**Kick-off: stop-frame camera rig**

We rent camera rigs, with operators, to animation studios, and we build and repair our own. We need a floor-standing motion-control rig that moves a video camera between frames on six driven axes: lift, rotate, extend, pan, tilt and focus. Animators work beside it for weeks in dry studios. We'll build ten a year. Parts should cost no more than €18,000 a rig, with very little tooling.

- Payload: 16 kg, head and camera together, at any reach.
- Lens height: 400 to 1,450 mm above the floor. At least 850 mm of travel must be driven; the rest may be set by hand.
- Pan axis: from 650 mm or nearer to at least 1,300 mm from the rig's turning centre.
- Full turns of rotate, pan and tilt; 240° of focus at 0.1 N m.
- Speeds: slides 15 mm/s, rotate 2.5°/s, pan and tilt 25°/s, focus 50°/s.
- Steps no coarser than 0.05 mm on slides and 0.05° on rotate, pan and tilt. A pose must repeat within 0.5 mm at the lens.
- Free-standing with a 2 kg camera at full reach, it must survive a 5° lean. Heavier loads may use the M10 anchors in our floors and track, which lie on a 400 x 280 mm rectangle.
- Nothing behind the turning centre may sweep beyond 400 mm, because of set walls.
- Packed: under 1,250 mm high, through an 800 mm door, at most 135 kg.
- Mains 110 to 240 V, at most 300 W. The camera must not fall through the lift when power goes. There must be a stop button on the rig.
- Our desk has one nine-way D connector, for data and stop loop. Leave outputs for two more axes.
- Our usual camera is 60 x 65 x 100 mm, with its lens axis 34 mm above its base, a 50 mm focus ring and a 1/4-20 socket to ISO 1222.

# The design

**What the camera's weight does at full reach**

The moves are slow, so weight and friction set the forces. I aim for 1,460 mm of reach. There 16 kg gives 157 N x 1.46 m = 229 N m, and I estimate 100 N m more for the arm itself. The lift must carry about 330 N m while it slides.

**Folding the travel into a van**

A balanced boom is simple, but with its tail held to 400 mm it needs 16 x 1,300 / 400 = 52 kg of ballast for the payload alone. That is too much of the 135 kg.

A column with a sliding arm needs no such ballast. With one moving section, 850 mm of lift plus 214 mm for the guides makes a 1,064 mm tube. The arm's centre then packs at about 1,270 mm, already too high. Two moving sections pack lower, and the same column can serve as the arm.

So both slides have three sections: 100, 88 and 76 mm square, the outer one 732 mm long. They give 980 mm of lift and 900 mm of extension. The head hangs from a vertical drop, bolted at any of seven heights 65 mm apart.

**Guides that accept stock profiles**

Recirculating rails would need machined seats on every section. The cost aim favours stock telescope profiles in 6063 with acetal guides. Fixed pads run on two faces. Threaded gibs on the other two take up the profiles' tolerance and later wear, which serves repeatability.

The guide rows are 189 mm apart, so 330 N m puts 1,750 N on each. Across a corner, at a friction of 0.2, that is 2 x 1,750 x 1.41 x 0.2, or about 1,000 N of drag.

**A screw that telescopes too**

A plain screw that fits the closed column cannot give 980 mm. I buy a two-stage ball screw: a 16 mm one inside a hollow 25 mm one, each with 5 mm lead. One turn moves the load 10 mm.

The lift weighs about 750 N with its load, so it needs 1,750 N, or 2,150 N if the guides run dry. Its NEMA 24 motor gives 1.9 N m at speed; through 3:1 gearing at 80 % efficiency that is 2,870 N. The arm's guides ask an estimated 550 N, against 1,360 N from a NEMA 23 motor and a 3:1 belt.

The lift's brake sits on its motor. A parted belt would leave it holding nothing, so keyed steel gears join it to the screw. The load asks 750 x 0.01 / (2π x 3) = 0.4 N m of a 2 N m brake.

**Turning without a visible step**

A 100:1 strain-wave reducer alone would step 0.018°, or 0.46 mm at full reach. Its 24 N m would also hold only 16 N at the lens. A 20-tooth pinion on a 185-tooth wheel brings the step to 0.05 mm and the reducer's 24 N m to about 210 N m. This holds the arm against a 144 N push at the lens; on a levelled base the motion itself needs far less.

The teeth then carry 210 / 0.139 = 1,510 N at module 1.5, so wheel and pinion are hardened. Shims set the mesh, and a guard covers it. A crossed-roller ring carries the arm.

**Standing on its own feet**

The deck is 19 mm steel, about 31 kg and low down. Nearly 8 kg of steel plate behind the arm offsets its reach. Six feet, with one in the middle of the front and back, put the nearest tipping line 272 mm from the centre; four corner feet would give 235.

Ballast for every camera would break the mass limit. Anything over 2 kg uses the anchors instead, at any reach, and a label on the camera platform's open edge says so, where no camera hides it. Four hollow sleeves, on the anchors' 400 x 280 mm rectangle, screw down through the deck to the floor, so the bolts' pull bypasses rails and castors.

**A head balanced by its camera**

Pan and tilt use size 14 strain-wave reducers rated at 7.8 N m. With 127 N on the platform, the centre of mass may lie 61 mm off the axis. A slot and a riser bring it much closer, but without a brake tilt relies on that balance.

A one-sided yoke leaves the camera open to the animator, and the tilt belt runs inside it. Focus uses a NEMA 11 motor and gears of module 0.8, giving 0.15 N m at the lens.

**Shapes for ten a year**

Rails, struts and column tubes are sawn from stock profile and tapped in their cores or corner ports. Flat steel and 6061 parts are laser-cut from stock thicknesses. Milling is mainly for 6061 blocks and for the columns' steel end plates. Most round parts are turned, and gears hobbed. The controller's case is folded sheet. Drilling jigs and soft jaws are nearly all the tooling, and the lift and arm columns share most of their parts.

**Cables and the stop loop**

In each column two flat cables pass over a fixed post and round a sheave on the middle section. The sheave moves half as far as the load, so they stay taut. A hanging loop crosses the rotary joint and sets its turn at -60° to 300°.

A 24 V supply and an eight-axis output board sit on the column. The stop loop opens two relays in series and sets the lift's brake.

**Building and servicing it**

Frame and deck come first. Each column is built on the bench, gibs flush, then closed and adjusted. The lift goes on the deck, followed by electrics, struts, rotary joint, arm, counterweights, drop and head. Holes in the outer and middle tubes let a key reach the gibs later. The head's drivers come out on a hatch.

**Check against the brief**

- Payload: to be tested. The drives have force in hand; sag at full reach must be measured.
- Lens height: met, 292 to 1,662 mm for 400 to 1,450, with 980 mm driven for 850.
- Reach: met, 560 to 1,460 mm for 650 to 1,300.
- Turns: met, 360° each on rotate, pan and tilt. Focus has 270° and 0.15 N m, for 240° and 0.1.
- Speeds: to be tested under load; the drives are sized for 20 mm/s, 3°/s, 30°/s and 60°/s.
- Steps: met, 0.017 mm on slides, 0.002° on rotate, 0.018° on pan and tilt, all under 0.05.
- Repeatability: to be tested.
- Lean: to be tested; I estimate 7° with 2 kg at full reach.
- Tail: met, 351 mm of 400.
- Packed size: met, about 1,090 mm high with the drop in its lowest hole, and 580 mm wide, under 1,250 and 800.
- Mass: met at about 115 kg of the 135 allowed, to be weighed.
- Power: 10.2 A at 24 V is 245 W, within 300 W if the supply is over 82 % efficient; to be tested.
- Power loss and stop: the lift's brake and the stop button are provided; to be tested under load. Tilt's power-off brake is still missing.
- Desk and spare outputs: met, a D socket for the desk and eight axis sockets, two of them free.
- Camera: met. Its screw stands 4.5 mm proud, and the riser puts the lens on the tilt axis.
- Work beside it: not shown. A guard covers the pinion, but where the slides and head can trap a hand has to be assessed.
- Cost: not costed; the parts must be priced against €18,000 before release. Stock profiles, acetal guides, one column design and motors without encoders serve it.

Weak spots, all still open:

- Without encoders, lost steps go unseen. Motors with multi-turn absolute encoders would cure this and the next point.
- Rotate, pan and tilt must be jogged near their datum before they seek it.
- A heavy camera can tip a rig that the crew forgot to anchor. The desk's limits, 1,100 mm for 8 kg and 900 for 13 kg, are only a second guard behind the rule on the label. An interlock that, with anything over 2 kg, keeps the arm in until the anchors hold has to be designed.
- An unbalanced camera can swing on tilt when power goes; holding it is a need still missed. No rig may go out until tilt has a power-off brake, which the model doesn't have. The swinging lens leaves 15 mm behind the tilt motor, and the lift's brake is 20 mm long, so a thinner brake or a place on the reducer's input has to be found. Its feed has to be worked out too, since the lift's twelve power cores are all taken. With 8 W, like the lift's, it would bring the rig to 253 W, and the supply would have to be over 84 % efficient.
- Gibs see 5.6 MPa at the rated load and will need resetting; how often must be found under load.
- If its limit switch fails, the lift can dish the stop disc at the top of its stroke. A thicker disc, sized for the stalled motor's torque, is needed.

design.py (build123d, millimetres) builds the pieces and their assembly, and ends with product, the parts list, where each made piece names the folder of its shop programs. Its other words: bodies: what moves as one, the first standing still; joins: how the copies of a body hold; joints: a tree, each at 0 in the pose drawn; stops: copies that meet at the end of a range; couples: gears, screws, belts and cables; cables: drawn only; order: each copy with the way it comes from, and how far; show: about six seconds of the product at work; carries: the load of its use; yearly: how many are made in a year; spec: the ratings, loads, sizes and flows of such a product; drives: what moves each axis; tools: tool points with their payload. Part 1 of 5:

FILE: design.py
"""Stop-frame motion-control camera rig with six driven axes: lift, rotate, extend, pan, tilt and focus."""

import math
from collections import defaultdict

from build123d import *


# ---------------------------------------------------------------- sizes

UP, DOWN, LEFT, RIGHT, FRONT, BACK = (0, 0, 1), (0, 0, -1), (-1, 0, 0), (1, 0, 0), (0, -1, 0), (0, 1, 0)
ON, UNDER = (Align.CENTER, Align.CENTER, Align.MIN), (Align.CENTER, Align.CENTER, Align.MAX)

# Metric screws
PITCH = {2.5: 0.45, 3: 0.5, 4: 0.7, 5: 0.8, 6: 1, 8: 1.25}
TAP_DRILL = {2.5: 2.05, 3: 2.5, 4: 3.3, 5: 4.2, 6: 5, 8: 6.8}
CLEARANCE = {2.5: 2.9, 3: 3.4, 4: 4.5, 5: 5.5, 6: 6.6, 8: 9}
COUNTERBORE = {3: 6.5, 4: 8, 5: 10, 6: 11}
CAP_HEAD = {2.5: 4.5, 3: 5.5, 4: 7, 5: 8.5, 6: 10, 8: 13}
BUTTON_HEAD = {3: 5.7, 4: 7.6, 5: 9.5, 6: 10.5}
HEX_KEY = {2.5: 2, 3: 2.5, 4: 3, 5: 4, 6: 5, 8: 6}

# Stock thicknesses: 16, 14 and 11 gauge, then 3/16 to 1 inch
GA16, GA14, GA11 = 1.52, 1.9, 3.04
T3_16, T5_16, T3_8, T1_2, T3_4, T1 = 4.76, 7.94, 9.53, 12.7, 19.05, 25.4
LEAD_IN = 0.5  # chamfer on seats and spigots
CLINCH_D = 4.2  # hole for a self-clinching M3 nut or standoff
DOWEL_D, DOWEL_L, DOWEL_OUT = 4, 10, 4
DOWEL_ROOM, DOWEL_SLOT_L, DOWEL_PLAY = DOWEL_OUT + 0.5, 5, 0.03  # depth of the hole and the slot that take a pair; the slot's length, and its play across
KEYS = {10: (3, 1.8, 1.4), 12: (4, 2.5, 1.8)}  # DIN 6885, by shaft: width, depth in the shaft, depth in the hub

# Travels, and where the slides stand
LIFT_STROKE, LIFT_RAISED = 980, 660
ARM_STROKE, ARM_PARKED, REACH = 900, 14, 560
FOCUS_TURN = 270
ROTATE_RANGE = [-60, 300]  # one turn, placed where the hanging loop reaches

# Base
BASE, RAIL_W, RAIL_H, RAIL_Z, CORE = 500, 30, 60, 50, 5
SLOT = [(3.1, 0), (3.1, 2.5), (8, 2.5), (8, 4.5), (3, 10)]  # half width and depth of a 6 mm T-slot
SLOT_LIP, SLOT_DEPTH = SLOT[1][1], SLOT[-1][1]
RAIL_AT, RAIL_MID, RAIL_TOP = (BASE - RAIL_W) / 2, RAIL_Z + RAIL_H / 2, RAIL_Z + RAIL_H
CORES = (-RAIL_W / 2, RAIL_W / 2)
DECK_W, DECK_D, DECK_BOLT_Y = 494, 460, (-180, 0, 180)
CASTOR_X, CASTOR_Y, CASTOR_H, CASTOR_WHEEL = 192, 196, 30, 22
CORNER_LEG, CORNER_BOLTS = 102, [(0, 0), (-35, 0), (-70, 0), (0, -35), (0, -70)]
BLOCK_W, BLOCK_T, BLOCK_TOE, BLOCK_LOW, BLOCK_HIGH, FOOT_OUT = 28, 14, 35, 27, 108, 25
BLOCK_BORE = 6.5
FOOT_PAD, FOOT_H = 30, 67
JACK_X, JACK_Y, JACK_D, JACK_PITCH, JACK_BORE, JACK_L, JACK_CLEAR = 200, 140, 20, 1.5, 11, 44, 8  # for M10 anchors in the floor or the track

# Struts and their pivot joints
STRUT, JOINT_PIVOT, JOINT_BASE, FORK_GAP, TONGUE_GAP = 30, 22.5, 7, 18, 11.1
COLLAR_W, COLLAR_H, COLLAR_Z, COLLAR_TIE_X, COLLAR_TIE_Z = 124, 50, 662, 55.5, 18
COLLAR_SEAT_R, COLLAR_HORN = 10, 6
STRUT_FOOT_AT, STRUT_HEAD_X = 205, 22

# Telescopic column, the same for lift and arm. Its own frame: z along it, from the outer tube's closed end
OUTER, MIDDLE, INNER, WALL = 100, 88, 76, 4
OUTER_R, MIDDLE_R, INNER_R = 8, 12, 14
OUTER_L, STAGE_L, TAIL_Z, STAGE_STEP = 732, 712, 16.5, 7
MIDDLE_Z = TAIL_Z + T3_8
INNER_Z = MIDDLE_Z + STAGE_STEP
OUTER_PORT, MIDDLE_PORT, INNER_PORT, PORT_BOSS, PORT_SLIT = 44.5, 37.6, 30, 5.4, 1.6  # open screw ports in the corners
RIM_T, RIM_GAP = 4, 0.4
STAGE_TRAVEL = {"Lift": (0, LIFT_STROKE / 2), "Arm": (ARM_PARKED / 2, (ARM_PARKED + ARM_STROKE) / 2)}
GUIDE_ROWS, GUIDE_AT, GUIDE_TURN = (12.5, 201.5), 14.5, {"Lift": 0, "Arm": 180}  # as far apart as the lift's stroke allows
PAD_FACES, GIB_FACES = (0, 270), (90, 180)
PAD_W, PAD_L, PAD_T, STUD_D, STUD_H, STUD_PRESS = 44, 24, 1.96, 10, 3.5, 0.1
GIB_D, GIB_PITCH, GIB_L, GIB_KEY, GIB_TIGHT = 16, 1, 6, 5, 0.08
ACCESS_D, OUTER_ACCESS_Z, MIDDLE_ACCESS_Z = 8, 330, 470  # both rows of gibs pass these holes for their key
END_W, END_T, SPIGOT_H, END_BOLT, END_BORE = 113, 11.5, 7.5, 51, 6.5
THRUST_ID, THRUST_OD, THRUST_W, THRUST_NIP, RETAINER_D, RETAINER_PCD, RETAINER_BORE = 12, 28, 8, 0.3, 46, 37, 23
SCREW_AT, SCREW_D, SCREW_LEAD, SCREW_TAIL, SCREW_KEYED = (0, -12), 16, 5, -34, 30  # two-stage telescopic ball screw
NUT_D, NUT_HEAD_D, NUT_L, NUT_EAR, NUT_FLOAT, SHOULDER_D, SHOULDER_L = 28, 42, 69, 27.5, 0.5, 6, 10
HOLLOW_D, HOLLOW_Z, HOLLOW_SHOULDER, HOLLOW_BEARING_Z, HOLLOW_BEARING_OD, HOLLOW_BEARING_W = 25, 60, 28, 68, 37, 10  # on a double-row bearing 3805
TOP_NUT_Z, TOP_NUT_D, TOP_NUT_L, NOSE_D, NOSE_PITCH, NOSE_L = 88, 41, 36, 36, 1.5, 14
BUFFER_D, TOP_BUFFER_D, BUFFER_L = 22, 33, 7
SCREW_TOP = {kind: HOLLOW_Z + high + SCREW_KEYED for kind, (_, high) in STAGE_TRAVEL.items()}
HOLLOW_TOP = {kind: TOP_NUT_Z + TOP_NUT_L + NOSE_L + high + BUFFER_L for kind, (_, high) in STAGE_TRAVEL.items()}
PUSH_D, PUSH_WALL, PUSH_SPIGOT, PUSH_BOLT = 41.275, 3.175, 14, 9
PUSH_L = INNER_Z + STAGE_L - T1_2 - TOP_NUT_Z - TOP_NUT_L
HUB_TOP, HUB_W, HUB_SPACER_D = -17, 11, 16.8  # the lift's gears and the arm's pulleys
LIFT_MODULE, LIFT_GEAR_TEETH, LIFT_PINION_TEETH, PINION_BOSS_D, PINION_BOSS_L = 1.25, 105, 35, 24, 6
BELT_PITCH, BELT_L, BELT_W, BIG_TEETH, SMALL_TEETH = 3, 300, 9, 60, 20  # GT3 3M
BELT_Z = HUB_TOP - HUB_W / 2
BIG_D, SMALL_D = (teeth * BELT_PITCH / math.pi - 0.76 for teeth in (BIG_TEETH, SMALL_TEETH))
BELT_FREE = BELT_L - (BIG_TEETH + SMALL_TEETH) * BELT_PITCH / 2
BELT_SPAN = (BELT_FREE + math.sqrt(BELT_FREE**2 - 2 * (BIG_D - SMALL_D) ** 2)) / 4
LIFT_MOTOR_AT, ARM_MOTOR_AT = ((0, SCREW_AT[1] - span) for span in (LIFT_MODULE * (LIFT_GEAR_TEETH + LIFT_PINION_TEETH) / 2, BELT_SPAN))
HUB_KEY_L, PINION_KEY_L = 10, 20
FLAT_W, FLAT_T, LANE_Y, TAIL_D = 20, 1.8, 21, 7  # two flat cables, one on the other, and their round tails
POST_X, POST_W, POST_L, POST_BOLT = 11.5, 16, 555, 5
SHEAVE_D, SHEAVE_W, AXLE_D, AXLE_L = 18, 20.6, 5, 40
SHEAVE_X = -SHEAVE_D / 2 - FLAT_T
FOOT_WAY_W, FOOT_WAY_DEPTH, FOOT_GRIP_W, FOOT_GRIP_L = 23, 6, 9, 36
CABLE_HEAD_AT, CABLE_HEAD, FLAT_TOP_X = (-15, 15), (15, 35), -19
MOTOR_PLATE_BOLTS = [(x, y) for x in (-68, 68) for y in (-135, 52)]

# Stepper motors: side, length, hole square, thread, pilot, shaft diameter, shaft length
NEMA23, NEMA17, NEMA17_SHORT, NEMA11 = (57, 56, 47.14, 5, 38.1, 6.35, 21), (42, 48, 31, 3, 22, 5, 24), (42, 40, 31, 3, 22, 5, 18), (28, 32, 23, 2.5, 22, 5, 22)
NEMA24 = (60, 85, 47.14, 5, 38.1, 10, 22)  # long enough to lift the rated load at full reach
SHAFT_FLAT = 0.5
MOTOR_PLUG, MOTOR_PLUG_IN, MOTOR_PLUG_Z = (12, 9, 5), 3, 9
MOTOR_CAPS = (8, 13)  # the end shields, on either side of the laminations
PLUG_TIGHT = 0.04  # every plug in its socket

# Rotary joint
LIFT_Z = RAIL_Z + T3_16 + END_T
CAP_Z = LIFT_Z + INNER_Z + STAGE_L + LIFT_RAISED
CAP_D, CAP_NOSE, CAP_SEAT, CAP_RELIEF, CAP_RELIEF_D, CAP_BORE = 174, 128, 2, 4, 136, 11
RING_ID, RING_OD, RING_H, RING_INNER_PCD, RING_OUTER_PCD, RING_BOLTS, RING_PATH = 80, 165, 22, 97, 148, 10, 124  # crossed-roller ring
CAP_SEAT_D, WHEEL_RELIEF = RING_OD + 0.15, 3
HUB_D, HUB_T, HUB_BORE, HUB_PILOT_L, SPACER_D = 112, 7, 60, 8, 150
MODULE, WHEEL_TEETH, PINION_TEETH, PINION_W, BACKLASH = 1.5, 185, 20, 27, 0.08  # teeth
DRIVE_Y = -MODULE * (WHEEL_TEETH + PINION_TEETH) / 2
DRIVE_D, DRIVE_BORE, DRIVE_PCD, DRIVE_FLANGE, DRIVE_BOSS, DRIVE_SHAFT = 70, 52, 61, 15, 21, 12
EAR_T, EAR_BOLT, BELL_H, BELL_FLOOR, BELL_PORT_Z = 20, 52, 31, 6, 17
MESH_SHIM = 0.3
GUARD_D, GUARD_BORE, GUARD_H, GUARD_FLANGE, GUARD_CUT = 42, 35, 36, 3, 12.5
RING_Z = CAP_Z + T1 - CAP_SEAT
WHEEL_Z = RING_Z + RING_H + HUB_T
SADDLE_Z = WHEEL_Z + T3_4 + T3_8
SADDLE_FROM, SADDLE_TO, SADDLE_W, SADDLE_BORE, SADDLE_GRIP = -176, 240, 120, 5.5, 6.2
SADDLE_Y = 39.5  # into the thick corners of the tube
SADDLE_BOLTS = [(x, y) for x in (-166, -150, 150, 190, 228) for y in (-SADDLE_Y, SADDLE_Y)]
SADDLE_DOWELS = [(-130, SADDLE_Y), (209, SADDLE_Y)]
ARM_Z = SADDLE_Z + T1_2 + OUTER / 2
HANGER_W, HANGER_H, HANGER_LIP, HANGER_OUT, HANGER_FRONT_X, HANGER_RIGHT_Y, HANGER_BOLT, HANGER_BOLT_IN = 90, 64, 24, 56, 12, -2, 25, 15

# Arm's ends and drop
DROP, DROP_WALL, DROP_R, DROP_BELOW, DROP_ABOVE = 76.2, 3.175, 4, 180, 270
DROP_STEP, DROP_ROWS, DROP_BOLT_Y, BACK_W, BACK_BELOW = 65, 7, 46.5, 108, 160
TIP_H, TIP_BORE = 150, 6.5
TIP_X = REACH - DROP / 2 - 2 * T1_2
ARM_X = TIP_X - INNER_Z - STAGE_L - ARM_PARKED
REAR_H, REAR_NEAR, REAR_FAR, WEIGHT_H, WEIGHT_IN = 154, 82, 155, 128, 4
WEIGHT_BOLTS = [(x, y) for x in (-52, 52) for y in (-135, 63)]
PLUG_T, PLUG_SPIGOT, PLUG_BORE, PLUG_BOLT = 12, 15, 58, 26
DROP_TUBE_L = DROP_BELOW + DROP_ABOVE - PLUG_T - GA11
STRIP_W, STRIP_T, STRIP_Z = 50.8, 9.525, -90
HATCH_W, HATCH_L, HATCH_Z, HATCH_LAP, HATCH_SOCKET_X, HATCH_SOCKET_Y = 44, 180, 2, 11, 11, 28  # behind the drop, its screws and sockets between the rows of bolts
HEAD_DRIVER, HEAD_DRIVER_BOLT, HEAD_DRIVER_YS = (40, 50, 15), 20, (-62, -6, 62)
BACK_BOLTS = [(y, z) for y in (-18, 18) for z in (-70, 85, 235)]
DROP_PORT_Z, LID_BOLT = -117, 15
DROP_TIE_Z, TIE_W, TIE_T, TIE_GROOVE_W, TIE_GROOVE_DEPTH = 106, 4.8, 1.2, 7, 1.6

# Head. Its own frame: on the pan axis, at the drop's underside
HEAD_Z = ARM_Z - DROP_BELOW
HEAD_PCD, FLANGE_D, FLANGE_T, FLANGE_BOLT = 68, 76, 11, 24.3
PAN_D, PAN_L, PAN_RING_D, PAN_RING_T = 56, 50, 60, 8
WAVE_D, WAVE_L, WAVE_OUT, WAVE_PILOT, WAVE_PCD, WAVE_OUT_PCD, WAVE_SHAFT, WAVE_SHAFT_L = 53, 16, 20, 36, 45, 25, 6, 17
WAVE_RATIO = 100
OUTPUT_D, OUTPUT_T, OUTPUT_PILOT, OUTPUT_PILOT_L = 50, 9, 12, 3
COUPLING_D, COUPLING_L, COUPLING_Z, COUPLING_DEPTH, COUPLING_SCREWS = 16, 40, -54, 11, (5, 35)
YOKE_W, YOKE_IN, TILT_BELOW, TILT_BELT_SPAN, TILT_PULLEY_D, YOKE_BOLT = 54, 80, 223, 100, 12.2, 22.5
YOKE_Z = -FLANGE_T - PAN_L - WAVE_OUT - OUTPUT_T - T3_8
YOKE_H = TILT_BELOW + YOKE_Z
YOKE_COVER_BOLTS = [(x, y) for x in (-20, 20) for y in (30, 64)]
GUSSET_ARM_BOLTS, GUSSET_TOP_BOLTS = (76, 102), (-70, -46)
CRADLE_X, CRADLE_BELOW, CRADLE_W, CRADLE_TO, CRADLE_BOLTS = WAVE_OUT + OUTPUT_T - YOKE_IN, 53, 80, 68, (-28, 0, 28)
CAMERA_W, CAMERA_H, CAMERA_FRONT, CAMERA_BACK, LENS_D, LENS_L, CAMERA_SCREW = 60, 65, -35, 65, 50, 50, 6.35
CAMERA_BELOW = CRADLE_BELOW - 2 * T3_8
CAMERA_SOCKET, CAMERA_WASHER = 5.5, 1.8  # ISO 1222: the screw stands 4.5 proud of the riser
ANCHOR_LABEL = (0.8, 76, 8)  # on the platform's open edge, where no camera hides it
FOCUS_MODULE, LENS_TEETH, IDLER_TEETH, FOCUS_TEETH, GEAR_W, GEAR_HUB, GEAR_Y = 0.8, 80, 50, 26, 8, 6, -48
IDLER_ANGLE, FOCUS_ANGLE, IDLER_ID, IDLER_OD, IDLER_W = 52, -53, 10, 30, 9
IDLER_AT = Vector(FOCUS_MODULE * (LENS_TEETH + IDLER_TEETH) / 2, 0).rotate(Axis.Z, IDLER_ANGLE)
FOCUS_AT = IDLER_AT + Vector(FOCUS_MODULE * (IDLER_TEETH + FOCUS_TEETH) / 2, 0).rotate(Axis.Z, FOCUS_ANGLE)
FOCUS_BOLTS = (42, 61)
IDLER_STANDS = -GEAR_Y - CRADLE_W / 2 - T3_16
SWITCH_W, SWITCH_T, SWITCH_BOLTS, SWITCH_SENSES, MAGNET_D, MAGNET_T = 9, 6, (-7, 0), 25, 6, 2
SWITCH_BACK, SWITCH_FRONT = SWITCH_BOLTS[0] - 3.5, SWITCH_SENSES + SWITCH_W / 2

# Electrics
CASE_W, CASE_H, CASE_D, CASE_Z, BEND_R, CASE_LIP, CASE_LIP_W, CASE_LID_BOLT = 118, 152, 42, 377, 2, 16, 70, 25
CASE_BOLTS = [(x, z) for x in (-28, 28) for z in (-50, 50)]
SOCKET_D, SOCKET_OUT, SOCKET_ZS, VIDEO_SOCKET_Z, DSUB_ZS, DSUB_BOLT = 12, 27, [18 * k - 63 for k in range(8)], 48, (-40, -6), 12.5
PLUG_NOSE, PLUG_L, INLINE, SMALL_INLINE = (9, 6.5), 38, (10, 56), (7, 22)
POWER_IN, CAMERA_OUT, DSUB_WINDOW = (-30, 28), (-24, 28), (19, 10.5, 2)
GROMMET_D, GROMMET_BORE = 12, 9
BOARD_W, BOARD_H, BOARD_T, BOARD_HOLE, BOARD_STANDS = 104, 136, 1.6, 3.2, 8
BOARD_BOLTS = [(x, y) for x in (-47, 47) for y in (-63, 63)] + [(0, 0)]
HEADER_X, HEADER_YS, LINK_HEADER_X, LINK_HEADER_YS = 23, [12.5 * k - 56 for k in range(8)], -35, (-40, -14, 10)
POWER_HEADER, CAMERA_HEADER = (-38, 50), (-24, -62)
SUPPLY_W, SUPPLY_H, SUPPLY_D, SUPPLY_Z = 168, 86, 66, 215
SUPPLY_BOLTS = [(x, z) for x in (-66, 66) for z in (-25, 25)]
SUPPLY_TABS = [(x, z) for x in (-28, 28) for z in (-50, 50)]
BOX_L, BOX_W, BOX_H, BOX_FLANGE, BOX_BOLT = 86, 55, 21, 2.5, 39  # motor drivers and junction boxes
TERMINAL_PLUG, TERMINAL_IN = (44, 10, 12), 4
DECK_BOXES, ARM_BOXES = [(118, -85), (118, LANE_Y)], (-140, -30)
LEADS_AT, LEAD_PITCH, TERMINAL_H = (DECK_BOXES[1][0], 105), 7, 12  # cord grip of the six axis leads
LOOP_CLIP_X, LOOP_CLIP_Z, LOOP_CLIP_BOLT = -194, -28, 12  # the rotary joint's loop hangs from here, outside the drive's circle
MAINS_X, MAINS_DEPTH = -60, 36  # the supply's cable gland
STOP_Z, STOP_BOLT = 530, 42  # stop button behind the column
MOUTH_SWITCH_Y, MOUTH_SWITCH_Z = 28, 700

STRUT_FOOT = Vector(STRUT_FOOT_AT, STRUT_FOOT_AT, RAIL_TOP + T5_16 + JOINT_PIVOT)
STRUT_HEAD = Vector(STRUT_HEAD_X, OUTER / 2 + T3_8 + JOINT_PIVOT, COLLAR_Z)
STRUT_L = round((STRUT_HEAD - STRUT_FOOT).length - 2 * JOINT_PIVOT, 2)
STRUT_TIE_AT, LIMIT_LEAD_D = 350, 3


# ---------------------------------------------------------------- patterns, holes and common outlines

def corners(x, y=None):
    return [(i * x, j * (y or x)) for i, j in ((1, 1), (-1, 1), (-1, -1), (1, -1))]


def ring(diameter, count, start=0, about=(0, 0)):
    angles = [math.radians(start + 360 * k / count) for k in range(count)]
    return [(about[0] + diameter / 2 * math.cos(a), about[1] + diameter / 2 * math.sin(a)) for a in angles]


def level(points, z):
    return [(x, y, z) for x, y in points]


def facing(point, out):
    return Plane(origin=point, z_dir=out).location


def drill(points, out, d, depth, through=True, tap=0, thread=0, counterbore=None, countersink=0, ream=False, pitch=0):
    """Holes in the piece being built, from a face that looks along out. Threads are plain, at their major diameter."""
    with Locations(*[facing(p, out) for p in points]):
        Cylinder(d / 2, depth, align=UNDER, mode=Mode.SUBTRACT)
        if tap:
            Cylinder(tap / 2, thread, align=UNDER, mode=Mode.SUBTRACT)
        if counterbore:
            Cylinder(counterbore[0] / 2, counterbore[1], align=UNDER, mode=Mode.SUBTRACT)
        if countersink:
            Cone(d / 2, countersink / 2, (countersink - d) / 2, align=UNDER, mode=Mode.SUBTRACT)


def tapped(points, out, size, depth, through=False):
    drill(points, out, TAP_DRILL[size], depth + (0 if through else 3 * PITCH[size]), through, tap=size, thread=depth)


def fine_tapped(points, out, size, pitch, depth, through=True):
    drill(points, out, size - pitch, depth, through, tap=size, thread=depth, pitch=pitch)


def dowel_holes(points, out):
    """The dowels are pressed into these."""
    drill(points, out, DOWEL_D, DOWEL_L - DOWEL_OUT, through=False, ream=True)


def dowel_slot(pair, out):
    """Its outline lies at the second dowel, and points at the first."""
    first, second = map(Vector, pair)
    with BuildSketch(Plane(origin=second, x_dir=first - second, z_dir=out)) as slot:
        SlotOverall(DOWEL_SLOT_L, DOWEL_D + DOWEL_PLAY)
    return slot.sketch


def dowel_seats(pair, out):
    """A reamed hole on the first dowel places the piece, and a slot on the second clocks it, whatever their distance"""
    drill(pair[:1], out, DOWEL_D, DOWEL_ROOM, through=False, ream=True)
    extrude(dowel_slot(pair, out), -DOWEL_ROOM, mode=Mode.SUBTRACT)


def clearance(points, out, size, depth, head=0, sunk=False):
    drill(points, out, CLEARANCE[size], depth, counterbore=(COUNTERBORE[size], head) if head else None, countersink=2.24 * size if sunk else 0)


def turned(outline):
    """A solid of revolution about z, from (radius, z) corners."""
    with BuildSketch(Plane.XZ) as half:
        Polygon(*outline, align=None)
    revolve(half.sketch, Axis.Z)


def disc(d, z0, z1, at=(0, 0), mode=Mode.ADD):
    with Locations((*at, z0)):
        Cylinder(d / 2, z1 - z0, align=ON, mode=mode)


def seat(d, z0, z1, at=(0, 0)):
    """A bore that opens upward, with its lead-in."""
    disc(d, z0, z1, at, Mode.SUBTRACT)
    with Locations((*at, z1)):
        Cone(d / 2, d / 2 + LEAD_IN, LEAD_IN, align=UNDER, mode=Mode.SUBTRACT)


def lead_in(part):
    """Chamfers the outlines of the topmost faces."""
    chamfer([edge for face in part.faces().group_by(Axis.Z)[-1] for edge in face.outer_wire().edges()], LEAD_IN)


def shaft_flat(d, z0, z1):
    with Locations((d / 2 - SHAFT_FLAT, 0, z0)):
        Box(d, d, z1 - z0, align=(Align.MIN, Align.CENTER, Align.MIN), mode=Mode.SUBTRACT)


def keyway(d, z0, z1):
    """For a parallel key, in shaft or hub."""
    width, in_shaft, in_hub = KEYS[d]
    with Locations((d / 2 - in_shaft, 0, z0)):
        Box(in_shaft + in_hub, width, z1 - z0, align=(Align.MIN, Align.CENTER, Align.MIN), mode=Mode.SUBTRACT)


def loop(a, ra, b, rb):
    """The outline that a taut band takes round two circles."""
    a, b = Vector(a), Vector(b)
    along = (b - a).normalized()
    side, other = (along.rotate(Axis.Z, way * math.degrees(math.acos((ra - rb) / (b - a).length))) for way in (1, -1))
    with BuildSketch() as sketch:
        with BuildLine():
            ThreePointArc(a + side * ra, a - along * ra, a + other * ra)
            Line(a + other * ra, b + other * rb)
            ThreePointArc(b + other * rb, b + along * rb, b + side * rb)
            Line(b + side * rb, a + side * ra)
        make_face()
    return sketch.sketch


def ring_outline(bore, steps, lead=LEAD_IN, mouth=None):
    """Corners of a turned ring: its bore, outside (diameter, from z, to z) steps and a wider (diameter, depth) mouth below, with the ends chamfered."""
    (d0, low, _), (d1, _, high) = steps[0], steps[-1]
    outside = [corner for d, z0, z1 in steps for corner in ((d / 2, z0), (d / 2, z1))]
    outside = [(d0 / 2 - lead, low), (d0 / 2, low + lead), *outside[1:-1], (d1 / 2, high - lead), (d1 / 2 - lead, high)]
    inside = [(bore / 2 + lead, high), (bore / 2, high - lead), (bore / 2, low + lead), (bore / 2 + lead, low)] if bore else [(0, high), (0, low)]
    if mouth:
        wide, depth = mouth
        inside[2:] = [(bore / 2, low + depth), (wide / 2, low + depth), (wide / 2, low + lead), (wide / 2 + lead, low)]
    return outside + inside


def gear_outline(module, teeth):
    """Involute teeth of 20 degrees, one of them on +x."""
    pitch = module * teeth / 2
    base, root, tip = pitch * math.cos(math.radians(20)), pitch - 1.25 * module, pitch + module
    unrolled = lambda r: math.sqrt(max(r / base, 1) ** 2 - 1) - math.acos(min(base / r, 1))
    half = lambda r: (math.pi * module / 2 - BACKLASH) / (2 * pitch) + unrolled(pitch) - unrolled(r)
    spot = lambda r, a: Vector(r * math.cos(a), r * math.sin(a))
    low, step, edges = max(base, root), 2 * math.pi / teeth, []
    for a in (step * k for k in range(teeth)):
        for side in (-1, 1):
            edges.append(Edge.make_three_point_arc(*(spot(r, a + side * half(r)) for r in (low, (low + tip) / 2, tip))))
            if low > root:
                edges.append(Edge.make_line(spot(root, a + side * half(low)), spot(low, a + side * half(low))))
        edges.append(Edge.make_three_point_arc(spot(tip, a - half(tip)), spot(tip, a), spot(tip, a + half(tip))))
        edges.append(Edge.make_three_point_arc(spot(root, a + half(low)), spot(root, a + step / 2), spot(root, a + step - half(low))))
    return Wire(edges)


def cut_teeth(module, teeth, z0, z1):
    gaps = Face(Wire.make_circle(module * (teeth + 4) / 2), [gear_outline(module, teeth)])
    extrude(Pos(0, 0, z0) * gaps, z1 - z0, UP, mode=Mode.SUBTRACT, clean=False)


def t_slot(at, turn):
    """A T-slot in a profile's face at that point; it opens toward +y, turned so far."""
    with Locations(Location(at, turn)):
        Polygon(*[(x, -depth) for x, depth in SLOT[::-1]], *[(-x, -depth) for x, depth in SLOT], align=None, mode=Mode.SUBTRACT)


# ---------------------------------------------------------------- base

def rail_section():
    with BuildSketch(Plane.YZ) as section:
        RectangleRounded(RAIL_W, RAIL_H, 3)
        for z in CORES:
            t_slot((-RAIL_W / 2, z), 90)
            t_slot((RAIL_W / 2, z), -90)
            t_slot((0, 2 * z), 0 if z > 0 else 180)
            with Locations((0, z)):
                Circle(CORE / 2, mode=Mode.SUBTRACT)
        Polygon((12, -3), (12, 3), (9, 3), (3, 9.5), (-3, 9.5), (-9, 3), (-12, 3), (-12, -3), (-9, -3), (-3, -9.5), (3, -9.5), (9, -3), align=None, mode=Mode.SUBTRACT)
    return section.sketch


def make_end_rail():
    with BuildPart() as p:
        extrude(rail_section(), BASE / 2, both=True)
        clearance([(x, -RAIL_W / 2, z) for x in (-RAIL_AT, RAIL_AT) for z in CORES], FRONT, 6, RAIL_W, head=SLOT_DEPTH)
        for side in (-1, 1):
            tapped([(side * BASE / 2, 0, z) for z in CORES], (side, 0, 0), 6, 10.5)
    return p.part


def make_side_rail():
    half = BASE / 2 - RAIL_W
    with BuildPart() as p:
        extrude(rail_section(), half, both=True)
        for side in (-1, 1):
            tapped([(side * half, 0, z) for z in CORES], (side, 0, 0), 6, 18)
    return p.part


GEAR_COVER_BOLTS = [(side * x, y) for side in (-1, 1) for x, y in ((66, 34), (66, -118))]
JACKS = corners(JACK_X, JACK_Y)
DECK_BOLTS = [(x, y) for x in (-RAIL_AT, RAIL_AT) for y in DECK_BOLT_Y]
DECK_BOX_BOLTS = [(x, y + side * BOX_BOLT) for x, y in DECK_BOXES for side in (-1, 1)] + [(LEADS_AT[0] + side * BOX_BOLT, LEADS_AT[1]) for side in (-1, 1)]
EARTH_AT = (-90, -60)


def make_deck():
    """Thick, to carry the column and keep the weight low; the lift's gears run in its window"""
    with BuildPart() as p:
        with BuildSketch():
            RectangleRounded(DECK_W, DECK_D, 10)
            add(loop(SCREW_AT, 70, LIFT_MOTOR_AT, 28), mode=Mode.SUBTRACT)
        extrude(amount=T3_4)
        clearance(level(DECK_BOLTS, T3_4), UP, 6, T3_4)
        tapped(level(MOTOR_PLATE_BOLTS, T3_4), UP, 6, 10)
        fine_tapped(level(JACKS, T3_4), UP, JACK_D, JACK_PITCH, T3_4)
        tapped(level(DECK_BOX_BOLTS, T3_4), UP, 3, 7)
        tapped([(*EARTH_AT, T3_4)], UP, 4, 8)
        tapped(level(GEAR_COVER_BOLTS, 0), DOWN, 4, 8)
        tapped(level(corners(CASTOR_X, CASTOR_Y), 0), DOWN, 8, 12)
    return p.part


def make_gear_cover():
    with BuildPart() as p:
        with BuildSketch():
            with Locations((0, -35)):
                RectangleRounded(150, 196, 8)
        extrude(amount=GA16)
        clearance(level(GEAR_COVER_BOLTS, GA16), UP, 4, GA16)
    return p.part


def make_corner_plate():
    """Its origin lies where the two rails' centre lines cross."""
    edge, end = RAIL_W / 2, RAIL_W / 2 - CORNER_LEG
    with BuildPart() as p:
        with BuildSketch() as outline:
            Polygon((edge, edge), (end, edge), (end, -edge - 2), (-edge - 2, end), (edge, end), align=None)
            fillet(outline.vertices(), 3)
        extrude(amount=T5_16)
        clearance(level(CORNER_BOLTS, T5_16), UP, 6, T5_16)
        tapped([(STRUT_FOOT_AT - RAIL_AT, STRUT_FOOT_AT - RAIL_AT, T5_16)], UP, 6, T5_16, through=True)
    return p.part


def make_foot_block():
    """Its back is x = 0; z is the height above the floor."""
    with BuildPart() as p:
        with BuildSketch(Plane.XZ) as outline:
            Polygon((0, BLOCK_LOW), (BLOCK_TOE, BLOCK_LOW), (BLOCK_TOE, RAIL_Z), (BLOCK_T, RAIL_Z), (BLOCK_T, BLOCK_HIGH), (0, BLOCK_HIGH), align=None)
            fillet([v for v in outline.vertices() if v.X > 0], 4.2)
        extrude(amount=BLOCK_W / 2, both=True)
        clearance([(BLOCK_T, 0, RAIL_MID + z) for z in CORES], RIGHT, 6, BLOCK_T, head=BLOCK_BORE)
        tapped([(FOOT_OUT, 0, BLOCK_LOW)], DOWN, 8, RAIL_Z - BLOCK_LOW, through=True)
    return p.part


def make_strut():
    with BuildPart() as p:
        with BuildSketch():
            RectangleRounded(STRUT, STRUT, 3)
            t_slot((-STRUT / 2, 0), 90)
            t_slot((STRUT / 2, 0), -90)
            Circle(CORE / 2, mode=Mode.SUBTRACT)
            for side in (-1, 1):
                Polygon(*[(side * x, side * y) for x, y in ((3, 5.5), (8.5, 11), (8.5, 12.5), (-8.5, 12.5), (-8.5, 11), (-3, 5.5))], align=None, mode=Mode.SUBTRACT)
        extrude(amount=STRUT_L)
        tapped([(0, 0, STRUT_L)], UP, 6, 16)
        tapped([(0, 0, 0)], DOWN, 6, 16)
    return p.part


def joint_outline():
    with BuildSketch(Plane.XZ) as outline:
        Rectangle(STRUT, JOINT_PIVOT, align=(Align.CENTER, Align.MIN))
        with Locations((0, JOINT_PIVOT)):
            Circle(STRUT / 2)
    return outline.sketch


def joint_half(gaps):
    """A block with a round nose about the pivot, slotted between the given pairs of y."""
    extrude(joint_outline(), STRUT / 2, both=True)
    for y0, y1 in gaps:
        with Locations((0, (y0 + y1) / 2, JOINT_BASE)):
            Box(2 * STRUT, y1 - y0, 2 * STRUT, align=ON, mode=Mode.SUBTRACT)
    clearance([(0, 0, JOINT_BASE)], UP, 6, JOINT_BASE)


FORK_SLOTS = [(-FORK_GAP / 2, FORK_GAP / 2)]
TONGUE_W = FORK_GAP - 0.1
TONGUE_SLOTS = [(-STRUT, -TONGUE_W / 2), (-TONGUE_GAP / 2, TONGUE_GAP / 2), (TONGUE_W / 2, STRUT)]


def make_joint_fork():
    cheek = (STRUT - FORK_GAP) / 2
    with BuildPart() as p:
        joint_half(FORK_SLOTS)
        drill([(0, STRUT / 2, JOINT_PIVOT)], BACK, 6.1, cheek)
        tapped([(0, -STRUT / 2, JOINT_PIVOT)], FRONT, 6, cheek, through=True)
    return p.part


def make_joint_tongue():
    with BuildPart() as p:
        joint_half(TONGUE_SLOTS)
        drill([(0, TONGUE_W / 2, JOINT_PIVOT)], BACK, 6.1, TONGUE_W)
    return p.part


COLLAR_SEAT = OUTER + 2 * (COLLAR_SEAT_R - OUTER_R) * (1 - math.sqrt(0.5))  # its round corners touch the tube's on the diagonals


def collar_outline():
    with BuildSketch() as outline:
        with Locations((0, OUTER / 2 - COLLAR_HORN)):
            Rectangle(COLLAR_W, COLLAR_HORN + T3_8, align=(Align.CENTER, Align.MIN))
        fillet(outline.vertices(), 2)
        RectangleRounded(COLLAR_SEAT, COLLAR_SEAT, COLLAR_SEAT_R, mode=Mode.SUBTRACT)
    return outline.sketch


def make_collar_plate():
    """Two of them squeeze the column at its corners only, so that no wall bows in on the guides. Each one's tie screws go into the other."""
    face, ties = OUTER / 2 + T3_8, (-COLLAR_TIE_Z, COLLAR_TIE_Z)
    with BuildPart() as p:
        extrude(collar_outline(), COLLAR_H / 2, both=True)
        clearance([(COLLAR_TIE_X, face, z) for z in ties], BACK, 5, COLLAR_HORN + T3_8)
        tapped([(-COLLAR_TIE_X, face, z) for z in ties], BACK, 5, COLLAR_HORN + T3_8, through=True)
        tapped([(x, face, 0) for x in (-STRUT_HEAD_X, STRUT_HEAD_X)], BACK, 6, T3_8, through=True)
    return p.part


# ---------------------------------------------------------------- telescopic column
# Its three sections are a column maker's stock telescope profiles, bought in lengths

def screw_ports(port, size):
    """One in each corner, slit toward the bore."""
    with PolarLocations(port * math.sqrt(2), 4, 45):
        Circle(TAP_DRILL[size] / 2, mode=Mode.SUBTRACT)
        Rectangle(2 * PORT_BOSS, PORT_SLIT, align=(Align.MAX, Align.CENTER), mode=Mode.SUBTRACT)


def tube(width, radius, bore_radius, port, length):
    with BuildSketch() as section:
        RectangleRounded(width, width, radius)
        RectangleRounded(width - 2 * WALL, width - 2 * WALL, bore_radius, mode=Mode.SUBTRACT)
        screw_ports(port, 4)
    extrude(section.sketch, length)
    tapped(level(corners(port), length), UP, 4, 14)
    tapped(level(corners(port), 0), DOWN, 4, 14)


def on_faces(width, faces, turn, heights):
    """For each of these faces of a tube, the way it looks and two points at each height."""
    return [([Vector(width / 2, y, z).rotate(Axis.Z, face + turn) for y in (-GUIDE_AT, GUIDE_AT) for z in heights], Vector(RIGHT).rotate(Axis.Z, face + turn)) for face in faces]


def guide_seats(width, turn):
    """Fixed pads on two faces, and gibs against them on the other two"""
    for points, out in on_faces(width, PAD_FACES, turn, GUIDE_ROWS):
        drill(points, out, STUD_D, WALL, ream=True)
    for points, out in on_faces(width, GIB_FACES, turn, GUIDE_ROWS):
        fine_tapped(points, out, GIB_D, GIB_PITCH, WALL + 0.1)


def access_holes(width, turn, z):
    for points, out in on_faces(width, GIB_FACES, turn, [z]):
        drill(points, out, ACCESS_D, WALL)


def outer_tube(kind):
    tube(OUTER, OUTER_R, MIDDLE_R + WALL, OUTER_PORT, OUTER_L)
    access_holes(OUTER, GUIDE_TURN[kind], OUTER_ACCESS_Z)
    tapped([(-OUTER / 2, MOUTH_SWITCH_Y, MOUTH_SWITCH_Z + z) for z in SWITCH_BOLTS], LEFT, 3, WALL, through=True)


ARM_BOX_BOLTS = [(0, -OUTER / 2, x - ARM_X + side * BOX_BOLT) for x in ARM_BOXES for side in (-1, 1)]
ARM_DOWELS = [(-OUTER / 2, -y, x - ARM_X) for x, y in SADDLE_DOWELS]
LOOP_CLIP_AT = (LOOP_CLIP_Z, -OUTER / 2, LOOP_CLIP_X - LOOP_CLIP_BOLT - ARM_X)
# One magnet lies under the mouth's switch at each end of the stroke, north out at one and south at the other; the axis creeps the last 12 mm
LIMIT_MAGNETS = {kind: [(-MIDDLE / 2, MOUTH_SWITCH_Y, MOUTH_SWITCH_Z + SWITCH_SENSES - MIDDLE_Z - end) for end in ends] for kind, ends in STAGE_TRAVEL.items()}


def make_lift_tube():
    front = [(x, -OUTER / 2, CASE_Z + z - LIFT_Z) for x, z in CASE_BOLTS] + [(x, -OUTER / 2, SUPPLY_Z + z - LIFT_Z) for x, z in SUPPLY_TABS]
    with BuildPart() as p:
        outer_tube("Lift")
        tapped(front, FRONT, 4, WALL, through=True)
        tapped([(0, OUTER / 2, STOP_Z - LIFT_Z + z) for z in (-STOP_BOLT, STOP_BOLT)], BACK, 3, WALL, through=True)
    return p.part


def make_arm_tube():
    with BuildPart() as p:
        outer_tube("Arm")
        tapped([(-OUTER / 2, -y, x - ARM_X) for x, y in SADDLE_BOLTS], LEFT, 5, 10, through=True)
        dowel_seats(ARM_DOWELS, LEFT)
        tapped(ARM_BOX_BOLTS + [LOOP_CLIP_AT], FRONT, 3, WALL, through=True)
    return p.part


def middle_tube(kind):
    with BuildPart() as p:
        tube(MIDDLE, MIDDLE_R, INNER_R + WALL, MIDDLE_PORT, STAGE_L)
        guide_seats(MIDDLE, GUIDE_TURN[kind])
        access_holes(MIDDLE, GUIDE_TURN[kind], MIDDLE_ACCESS_Z)
        drill(LIMIT_MAGNETS[kind], LEFT, MAGNET_D + 0.1, MAGNET_T, through=False)
    return p.part


def make_lift_middle_tube():
    return middle_tube("Lift")


def make_arm_middle_tube():
    return middle_tube("Arm")


def make_inner_tube():
    with BuildSketch() as bore:
        Rectangle(INNER - 2 * WALL, INNER - 2 * WALL)
        with Locations(*corners(INNER_PORT + PORT_BOSS)):
            RectangleRounded(4 * PORT_BOSS, 4 * PORT_BOSS, PORT_BOSS, mode=Mode.SUBTRACT)
        fillet([v for v in bore.vertices() if max(abs(v.X), abs(v.Y)) > INNER / 2 - WALL - 0.1], 1.5)
    with BuildPart() as p:
        with BuildSketch():
            RectangleRounded(INNER, INNER, INNER_R)
            add(bore.sketch, mode=Mode.SUBTRACT)
            screw_ports(INNER_PORT, 6)
        extrude(amount=STAGE_L)
        tapped(level(corners(INNER_PORT), STAGE_L), UP, 6, 22)
        guide_seats(INNER, 0)
    return p.part


def rim(width, radius, guided, guided_radius, port):
    with BuildPart() as p:
        with BuildSketch():
            RectangleRounded(width, width, radius)
            RectangleRounded(guided + 2 * RIM_GAP, guided + 2 * RIM_GAP, guided_radius + RIM_GAP, mode=Mode.SUBTRACT)
        extrude(amount=RIM_T)
        drill(level(corners(port), RIM_T), UP, 4.3, RIM_T)
    return p.part


def make_outer_rim():
    return rim(OUTER, OUTER_R, MIDDLE, MIDDLE_R, OUTER_PORT)


def make_middle_rim():
    return rim(MIDDLE, MIDDLE_R, INNER, INNER_R, MIDDLE_PORT)


def make_slide_pad():
    """Its studs sit in the moving tube's wall; its flat side runs greased in the next tube"""
    with BuildPart() as p:
        with BuildSketch():
            RectangleRounded(PAD_W, PAD_L, 4)
        extrude(amount=PAD_T)
        for x in (-GUIDE_AT, GUIDE_AT):
            disc(STUD_D + STUD_PRESS, PAD_T, PAD_T + STUD_H, (x, 0))
        lead_in(p)
    return p.part


GIB_OUTLINE = ring_outline(0, [(GIB_D + GIB_TIGHT, 0, GIB_L)])


def make_gib():
    """Flush while the tubes go together, then screwed out to a light drag, and again as it wears. Its thread is cut oversize, so that it stays set"""
    with BuildPart() as p:
        turned(GIB_OUTLINE)
        with BuildSketch():
            RegularPolygon(GIB_KEY / 2, 6, major_radius=False)
        extrude(amount=GIB_L, mode=Mode.SUBTRACT)
    return p.part


RETAINER_BOLTS = ring(RETAINER_PCD, 4, 45, SCREW_AT)
POST_BOLTS = [(POST_X, LANE_Y + y) for y in (-POST_BOLT, POST_BOLT)]
SPIGOT_D, THRUST_TOP = OUTER - 2 * WALL - 0.3, SPIGOT_H + THRUST_NIP
THRUST_Z = THRUST_TOP - 2 * THRUST_W


# The groove by which the flat cables leave under the outer tube's wall, and the seat of their cord grip across it
FOOT_GRIP_AT = ((OUTER - WALL) / 2, LANE_Y)
FOOT_WAYS = {"cable groove": Pos(POST_X + 5, LANE_Y) * RectangleRounded(END_W / 2, FOOT_WAY_W, 4.5, align=(Align.MIN, Align.CENTER)),
             "seat of the cord grip": Pos(FOOT_GRIP_AT) * SlotOverall(FOOT_GRIP_L, FOOT_GRIP_W, rotation=90)}


def make_end_plate():
    with BuildPart() as p:
        with BuildSketch():
            RectangleRounded(END_W, END_W, 5)
        extrude(amount=-END_T)
        disc(SPIGOT_D, 0, SPIGOT_H)
        lead_in(p)
        seat(THRUST_OD, THRUST_Z, SPIGOT_H, SCREW_AT)  # a matched pair of bearings 7001 stands proud of it, so that the retainer clamps their outer rings
        for way in FOOT_WAYS.values():
            extrude(Pos(0, 0, -FOOT_WAY_DEPTH) * way, FOOT_WAY_DEPTH + SPIGOT_H, mode=Mode.SUBTRACT)
        drill([(*SCREW_AT, -END_T)], DOWN, RETAINER_BORE, END_T + THRUST_Z)
        tapped(level(RETAINER_BOLTS, SPIGOT_H), UP, 4, 9)
        clearance(level(corners(END_BOLT), 0), UP, 4, END_T)
        clearance(level(corners(OUTER_PORT), -END_T), DOWN, 4, END_T, head=END_BORE)
        clearance(level(POST_BOLTS, -END_T), DOWN, 4, END_T + SPIGOT_H, head=END_BORE)
    return p.part


def make_bearing_retainer():
    with BuildPart() as p:
        with BuildSketch():
            Circle(RETAINER_D / 2)
            Circle(RETAINER_BORE / 2, mode=Mode.SUBTRACT)
        extrude(amount=GA11)
        clearance(level(ring(RETAINER_PCD, 4, 45), GA11), UP, 4, GA11)
    return p.part


HUB_SPACER_OUTLINE = ring_outline(THRUST_ID + 0.1, [(HUB_SPACER_D, 0, THRUST_Z - HUB_TOP)], 0.3)
LIFT_GEAR_OUTLINE = ring_outline(THRUST_ID, [(LIFT_MODULE * (LIFT_GEAR_TEETH + 2), 0, HUB_W)])
LIFT_PINION_OUTLINE = ring_outline(NEMA24[5], [(LIFT_MODULE * (LIFT_PINION_TEETH + 2), 0, HUB_W), (PINION_BOSS_D, HUB_W, HUB_W + PINION_BOSS_L)])


def make_hub_spacer():
    """The lock nut preloads the bearings through it"""
    with BuildPart() as p:
        turned(HUB_SPACER_OUTLINE)
    return p.part


def make_lift_gear():
    """Keyed steel gears join the screw to the motor's brake, since a belt that parted would drop the arm"""
    with BuildPart() as p:
        turned(LIFT_GEAR_OUTLINE)
        cut_teeth(LIFT_MODULE, LIFT_GEAR_TEETH, 0, HUB_W)
        keyway(THRUST_ID, 0, HUB_W)
    return p.part


def make_lift_pinion():
    with BuildPart() as p:
        turned(LIFT_PINION_OUTLINE)
        cut_teeth(LIFT_MODULE, LIFT_PINION_TEETH, 0, HUB_W)
        keyway(NEMA24[5], 0, HUB_W + PINION_BOSS_L)
        tapped([(-PINION_BOSS_D / 2, 0, HUB_W + PINION_BOSS_L / 2)], LEFT, 3, 8, through=True)
    return p.part


LIFT_MOTOR_BOLTS, ARM_MOTOR_BOLTS = (ring(size[2] * math.sqrt(2), 4, 0, at) for size, at in ((NEMA24, LIFT_MOTOR_AT), (NEMA23, ARM_MOTOR_AT)))
BELT_SLIDE = 5  # the arm's motor shifts so far, to take its belt and tighten it


def make_motor_plate():
    with BuildPart() as p:
        with BuildSketch():
            with Locations((0, -42)):
                RectangleRounded(156, 208, 8)
            with Locations(SCREW_AT):
                Circle(RETAINER_BORE / 2, mode=Mode.SUBTRACT)
            with Locations(LIFT_MOTOR_AT):
                Circle(NEMA24[4] / 2 + 0.1, mode=Mode.SUBTRACT)  # NEMA 24 pilot
        extrude(amount=T3_16)
        tapped(level(corners(END_BOLT), T3_16), UP, 4, T3_16, through=True)
        clearance(level(MOTOR_PLATE_BOLTS, T3_16), UP, 6, T3_16)
        clearance(level(LIFT_MOTOR_BOLTS, 0), DOWN, 5, T3_16, sunk=True)
    return p.part


def make_rear_plate():
    with BuildPart() as p:
        with BuildSketch():
            with Locations((0, (REAR_NEAR - REAR_FAR) / 2)):
                RectangleRounded(REAR_H, REAR_NEAR + REAR_FAR, 4)
            with Locations(SCREW_AT):
                Circle(RETAINER_BORE / 2, mode=Mode.SUBTRACT)
            with Locations(ARM_MOTOR_AT):
                SlotCenterToCenter(BELT_SLIDE, NEMA23[4] + 0.4, rotation=90, mode=Mode.SUBTRACT)  # NEMA 23 pilot
            with Locations(*ARM_MOTOR_BOLTS):
                SlotCenterToCenter(BELT_SLIDE, CLEARANCE[5], rotation=90, mode=Mode.SUBTRACT)
        extrude(amount=T3_16)
        tapped(level(corners(END_BOLT), T3_16), UP, 4, T3_16, through=True)
        clearance(level(WEIGHT_BOLTS, T3_16), UP, 6, T3_16)
        spare = [(x, y + (REAR_NEAR - REAR_FAR) / 2) for x, y in corners(REAR_H / 2 - 7, (REAR_NEAR + REAR_FAR) / 2 - 8)]
        tapped(level(spare, T3_16), UP, 4, T3_16, through=True)  # spare fixings
    return p.part


def counterweight(window):
    with BuildPart() as p:
        with BuildSketch():
            with Locations((0, (REAR_NEAR - REAR_FAR) / 2)):
                RectangleRounded(WEIGHT_H, REAR_NEAR + REAR_FAR - 2 * WEIGHT_IN, 5)
            if window:
                add(loop(SCREW_AT, 35, ARM_MOTOR_AT, 16), mode=Mode.SUBTRACT)
        extrude(amount=T3_4)
        if window:
            clearance(level(WEIGHT_BOLTS, T3_4), UP, 6, T3_4)
            drill(level([(x, y) for x, y in ARM_MOTOR_BOLTS if y < ARM_MOTOR_AT[1] + 1], T3_4), UP, 15, T3_4)  # room for the motor's screws
        else:
            tapped(level(WEIGHT_BOLTS, T3_4), UP, 6, T3_4, through=True)  # further weights screw on from behind
    return p.part


def make_inner_counterweight():
    """The arm's belt runs in its window"""
    return counterweight(window=True)


def make_outer_counterweight():
    return counterweight(window=False)


NUT_BOLTS = ring(2 * NUT_EAR, 2, 0, SCREW_AT)


def make_tail_plate():
    """Closes the middle tube. The lower ball nut floats on it, so that the guides take all side load; the cables' sheave turns in its window"""
    with BuildPart() as p:
        with BuildSketch():
            RectangleRounded(MIDDLE, MIDDLE, MIDDLE_R)
            with Locations((0, LANE_Y)):
                RectangleRounded(50, FLAT_W + 1, 1, mode=Mode.SUBTRACT)
            with Locations(SCREW_AT):
                Circle(NUT_D / 2 + NUT_FLOAT, mode=Mode.SUBTRACT)
        extrude(amount=T3_8)
        tapped(level(NUT_BOLTS, T3_8), UP, 5, T3_8, through=True)
        clearance(level(corners(MIDDLE_PORT), 0), DOWN, 4, T3_8)
        drill([(SHEAVE_X, MIDDLE / 2, T3_8 / 2)], BACK, AXLE_D, AXLE_L, through=False, ream=True)
    return p.part


SHEAVE_OUTLINE = ring_outline(AXLE_D + 0.1, [(SHEAVE_D, 0, SHEAVE_W)], 0.3)


def make_cable_sheave():
    """It rises half as far as the inner tube, so the cables round it keep their length and stay taut"""
    with BuildPart() as p:
        turned(SHEAVE_OUTLINE)
    return p.part


def make_cable_post():
    """The flat cables go up one side, over its round head and down the other. y runs along it"""
    with BuildPart() as p:
        with BuildSketch():
            Rectangle(POST_W, POST_L - POST_W / 2, align=(Align.CENTER, Align.MIN))
            with Locations((0, POST_L - POST_W / 2)):
                Circle(POST_W / 2)
        extrude(amount=T3_4)
        tapped([(0, 0, T3_4 / 2 + z) for z in (-POST_BOLT, POST_BOLT)], FRONT, 4, 14)
    return p.part


def make_stop_disc():
    """Backs the buffer at the hollow screw's free end"""
    with BuildPart() as p:
        disc(TOP_BUFFER_D, 0, T3_16)
        clearance([(0, 0, T3_16)], UP, 6, T3_16)
    return p.part


PUSH_BORE = PUSH_D - 2 * PUSH_WALL
PUSH_SPIGOT_D = PUSH_BORE - 0.5  # free in the raw tube; its four screws centre it
PUSH_WAYS = [Vector(RIGHT).rotate(Axis.Z, turn) for turn in (45, 135, 225, 315)]
PUSH_BOLTS, PUSH_DOWELS = ring(2 * PUSH_BOLT, 2, 0, SCREW_AT), [(14, 26), (-18, -28)]

def make_push_tube():
    """Screwed tight on the upper ball nut, it carries the inner tube and covers the hollow screw"""
    with BuildPart() as p:
        disc(PUSH_D, 0, PUSH_L)
        disc(PUSH_BORE, 0, PUSH_L, mode=Mode.SUBTRACT)
        fine_tapped([(0, 0, 0)], DOWN, NOSE_D, NOSE_PITCH, NOSE_L + 3, through=False)
        for way in PUSH_WAYS:
            clearance([way * PUSH_D / 2 + Vector(0, 0, PUSH_L - PUSH_SPIGOT / 2)], way, 4, PUSH_WALL + 0.2, sunk=True)
    return p.part


def push_head_outline():
    with BuildSketch() as outline:
        Rectangle(2 * (INNER_PORT - PORT_BOSS) - 0.2, INNER - 2 * WALL - 0.2)
        with Locations((FLAT_TOP_X + FLAT_T + 0.5, LANE_Y - FLAT_W / 2 - 4)):
            Rectangle(INNER, INNER, align=(Align.MAX, Align.MIN), mode=Mode.SUBTRACT)
        fillet(outline.vertices().sort_by_distance((0, 0, 0))[0], 4.2)
        fillet([v for v in outline.vertices() if v.X > 0 or abs(v.Y) > INNER_PORT or v.X < PORT_BOSS - INNER_PORT + 0.2], 1.6)
    return outline.sketch


def make_push_head():
    """Plugs the inner tube's top, flush, and locates the plate that is screwed on there. The cables come up through its notch"""
    with BuildPart() as p:
        extrude(push_head_outline(), -T1_2)
        disc(PUSH_SPIGOT_D, -T1_2 - PUSH_SPIGOT, -T1_2, SCREW_AT)
        chamfer(p.edges().group_by(Axis.Z)[0], LEAD_IN)
        lead_in(p)
        tapped(level(PUSH_BOLTS, 0), UP, 6, 17.5)
        dowel_holes(level(PUSH_DOWELS, 0), UP)
        for way in PUSH_WAYS:
            tapped([way * PUSH_SPIGOT_D / 2 + Vector(*SCREW_AT, -T1_2 - PUSH_SPIGOT / 2)], way, 4, 8)
    return p.part


# ---------------------------------------------------------------- rotary joint

HORN_Y = DRIVE_Y + EAR_T / 2 + MESH_SHIM
HANGER_BOLTS = [(HANGER_FRONT_X + x, -HANGER_OUT - HANGER_BOLT_IN) for x in (-HANGER_BOLT, HANGER_BOLT)]
HANGER_BOLTS += [(HANGER_OUT + HANGER_BOLT_IN, HANGER_RIGHT_Y + y) for y in (-HANGER_BOLT, HANGER_BOLT)]
CAP_BOLTS, DRIVE_BOLTS = corners(INNER_PORT), ring(DRIVE_PCD, 6, 30)
GUARD_BOLTS = [(x, y) for x, y in DRIVE_BOLTS if y < 0]
ROTATE_SWITCH_Y, ROTATE_SWITCH_Z, WAY_Y, WAY_W, WAY_DEPTH = CAP_D / 2 - 0.5, 19, 6, 15.5, 9
GRIP_AT, GRIP_D, GRIP_SQUEEZE = (58, WAY_Y), 26, 0.6  # seat of the cord grip
TAIL_YS = [WAY_Y + side * (TAIL_D + 0.5) / 2 for side in (-1, 1)]


# The pocket for the flat cables' moulded head, the groove by which their tails leave a column's top, and the seat of its cord grip
CABLE_WAYS = {"head's pocket": Pos(CABLE_HEAD_AT) * RectangleRounded(CABLE_HEAD[0] + 0.6, CABLE_HEAD[1] + 0.6, 4.3),
              "cable groove": Pos(CABLE_HEAD_AT[0], WAY_Y) * RectangleRounded(110, WAY_W, 4.3, align=(Align.MIN, Align.CENTER)),
              "seat of the cord grip": Pos(GRIP_AT) * Circle(GRIP_D / 2)}


def column_top(face, head):
    """What a plate on a column's top needs; its screws' heads are sunk so deep in that face."""
    for way in CABLE_WAYS.values():
        extrude(way, WAY_DEPTH, mode=Mode.SUBTRACT)
    clearance(level(CAP_BOLTS + PUSH_BOLTS, face), UP, 6, face, head=head)
    dowel_seats(level(PUSH_DOWELS, 0), DOWN)


def make_rotate_bracket():
    with BuildPart() as p:
        with BuildSketch() as outline:
            Circle(CAP_D / 2)
            Rectangle(CAP_NOSE, -HORN_Y, align=(Align.CENTER, Align.MAX))
            with Locations((0, DRIVE_Y)):
                Circle(DRIVE_D / 2 + 6, mode=Mode.SUBTRACT)
            fillet([v for v in outline.vertices() if HORN_Y + 1 < v.Y < -1], 10)
            with Locations((0, ROTATE_SWITCH_Y)):
                Rectangle(CAP_D, CAP_D, align=(Align.CENTER, Align.MIN), mode=Mode.SUBTRACT)  # flat for the datum switch
        extrude(amount=T1)
        seat(CAP_SEAT_D, T1 - CAP_SEAT, T1)
        disc(CAP_RELIEF_D, T1 - CAP_RELIEF, T1, mode=Mode.SUBTRACT)
        column_top(T1 - CAP_RELIEF, CAP_BORE - CAP_RELIEF)
        tapped(level(ring(RING_OUTER_PCD, RING_BOLTS), T1 - CAP_SEAT), UP, 5, 11)
        tapped(level(HANGER_BOLTS, 0), DOWN, 4, 8)
        tapped([(x, HORN_Y, T1 / 2) for x in (-EAR_BOLT, EAR_BOLT)], FRONT, 6, 17)
        tapped([(0, ROTATE_SWITCH_Y, ROTATE_SWITCH_Z + z) for z in SWITCH_BOLTS], BACK, 3, 6)
    return p.part


HUB_OUTLINE = ring_outline(HUB_BORE, [(RING_ID - 0.03, -HUB_PILOT_L, 0), (HUB_D, 0, HUB_T), (RING_ID - 0.05, HUB_T, HUB_T + T3_4 + T3_8 + 5)])
WHEEL_OUTLINE = ring_outline(RING_ID, [(MODULE * (WHEEL_TEETH + 2), 0, T3_4)], mouth=(RING_ID + 2, WHEEL_RELIEF))
PINION_OUTLINE = ring_outline(DRIVE_SHAFT, [(MODULE * (PINION_TEETH + 2), 0, PINION_W)])
PINION_KEYWAY_R = 0.5  # a sharp corner would crack in the quench
BELL_OUTLINE = [(DRIVE_D / 2 - 3, 0), (DRIVE_D / 2, 3), (DRIVE_D / 2, BELL_H - 1), (DRIVE_D / 2 - 1, BELL_H), (DRIVE_BORE / 2 + LEAD_IN, BELL_H),
                (DRIVE_BORE / 2, BELL_H - LEAD_IN), (DRIVE_BORE / 2, BELL_FLOOR), (NEMA17[4] / 2, BELL_FLOOR), (NEMA17[4] / 2, LEAD_IN), (NEMA17[4] / 2 + LEAD_IN, 0)]
WHEEL_MAGNET_R = ROTATE_SWITCH_Y + SWITCH_T / 2


def make_wheel_hub():
    with BuildPart() as p:
        turned(HUB_OUTLINE)
        clearance(level(ring(RING_INNER_PCD, RING_BOLTS), HUB_T), UP, 5, HUB_T)
    return p.part


def make_rotate_wheel():
    """Its teeth and the pinion's are hardened and run greased: their flanks take 980 MPa at the rated torque, with shocks."""
    with BuildPart() as p:
        turned(WHEEL_OUTLINE)
        cut_teeth(MODULE, WHEEL_TEETH, 0, T3_4)
        clearance(level(ring(RING_INNER_PCD, RING_BOLTS, 90), T3_4), UP, 5, T3_4)
        drill([(WHEEL_MAGNET_R, 0, 0)], DOWN, MAGNET_D + 0.1, MAGNET_T, through=False)
    return p.part


def make_wheel_spacer():
    with BuildPart() as p:
        with BuildSketch():
            Circle(SPACER_D / 2)
            Circle(RING_ID / 2 + 0.25, mode=Mode.SUBTRACT)
        extrude(amount=T3_8)
        clearance(level(ring(RING_INNER_PCD, RING_BOLTS), T3_8), UP, 5, T3_8)
    return p.part


def make_arm_saddle():
    with BuildPart() as p:
        with BuildSketch():
            with Locations(((SADDLE_FROM + SADDLE_TO) / 2, 0)):
                RectangleRounded(SADDLE_TO - SADDLE_FROM, SADDLE_W, 5)
            Circle(RING_ID / 2 + 0.25, mode=Mode.SUBTRACT)
        extrude(amount=T1_2)
        clearance(level(ring(RING_INNER_PCD, RING_BOLTS), T1_2), UP, 5, T1_2, head=SADDLE_BORE)
        clearance(level(SADDLE_BOLTS, 0), DOWN, 5, T1_2, head=T1_2 - SADDLE_GRIP)
        dowel_holes(level(SADDLE_DOWELS, T1_2), UP)
    return p.part


def make_rotate_pinion():
    with BuildPart() as p:
        turned(PINION_OUTLINE)
        cut_teeth(MODULE, PINION_TEETH, 0, PINION_W)
        keyway(DRIVE_SHAFT, 0, PINION_W)
        fillet(p.edges(Select.LAST).filter_by(Axis.Z).group_by(Axis.X)[-1], PINION_KEYWAY_R)
    return p.part
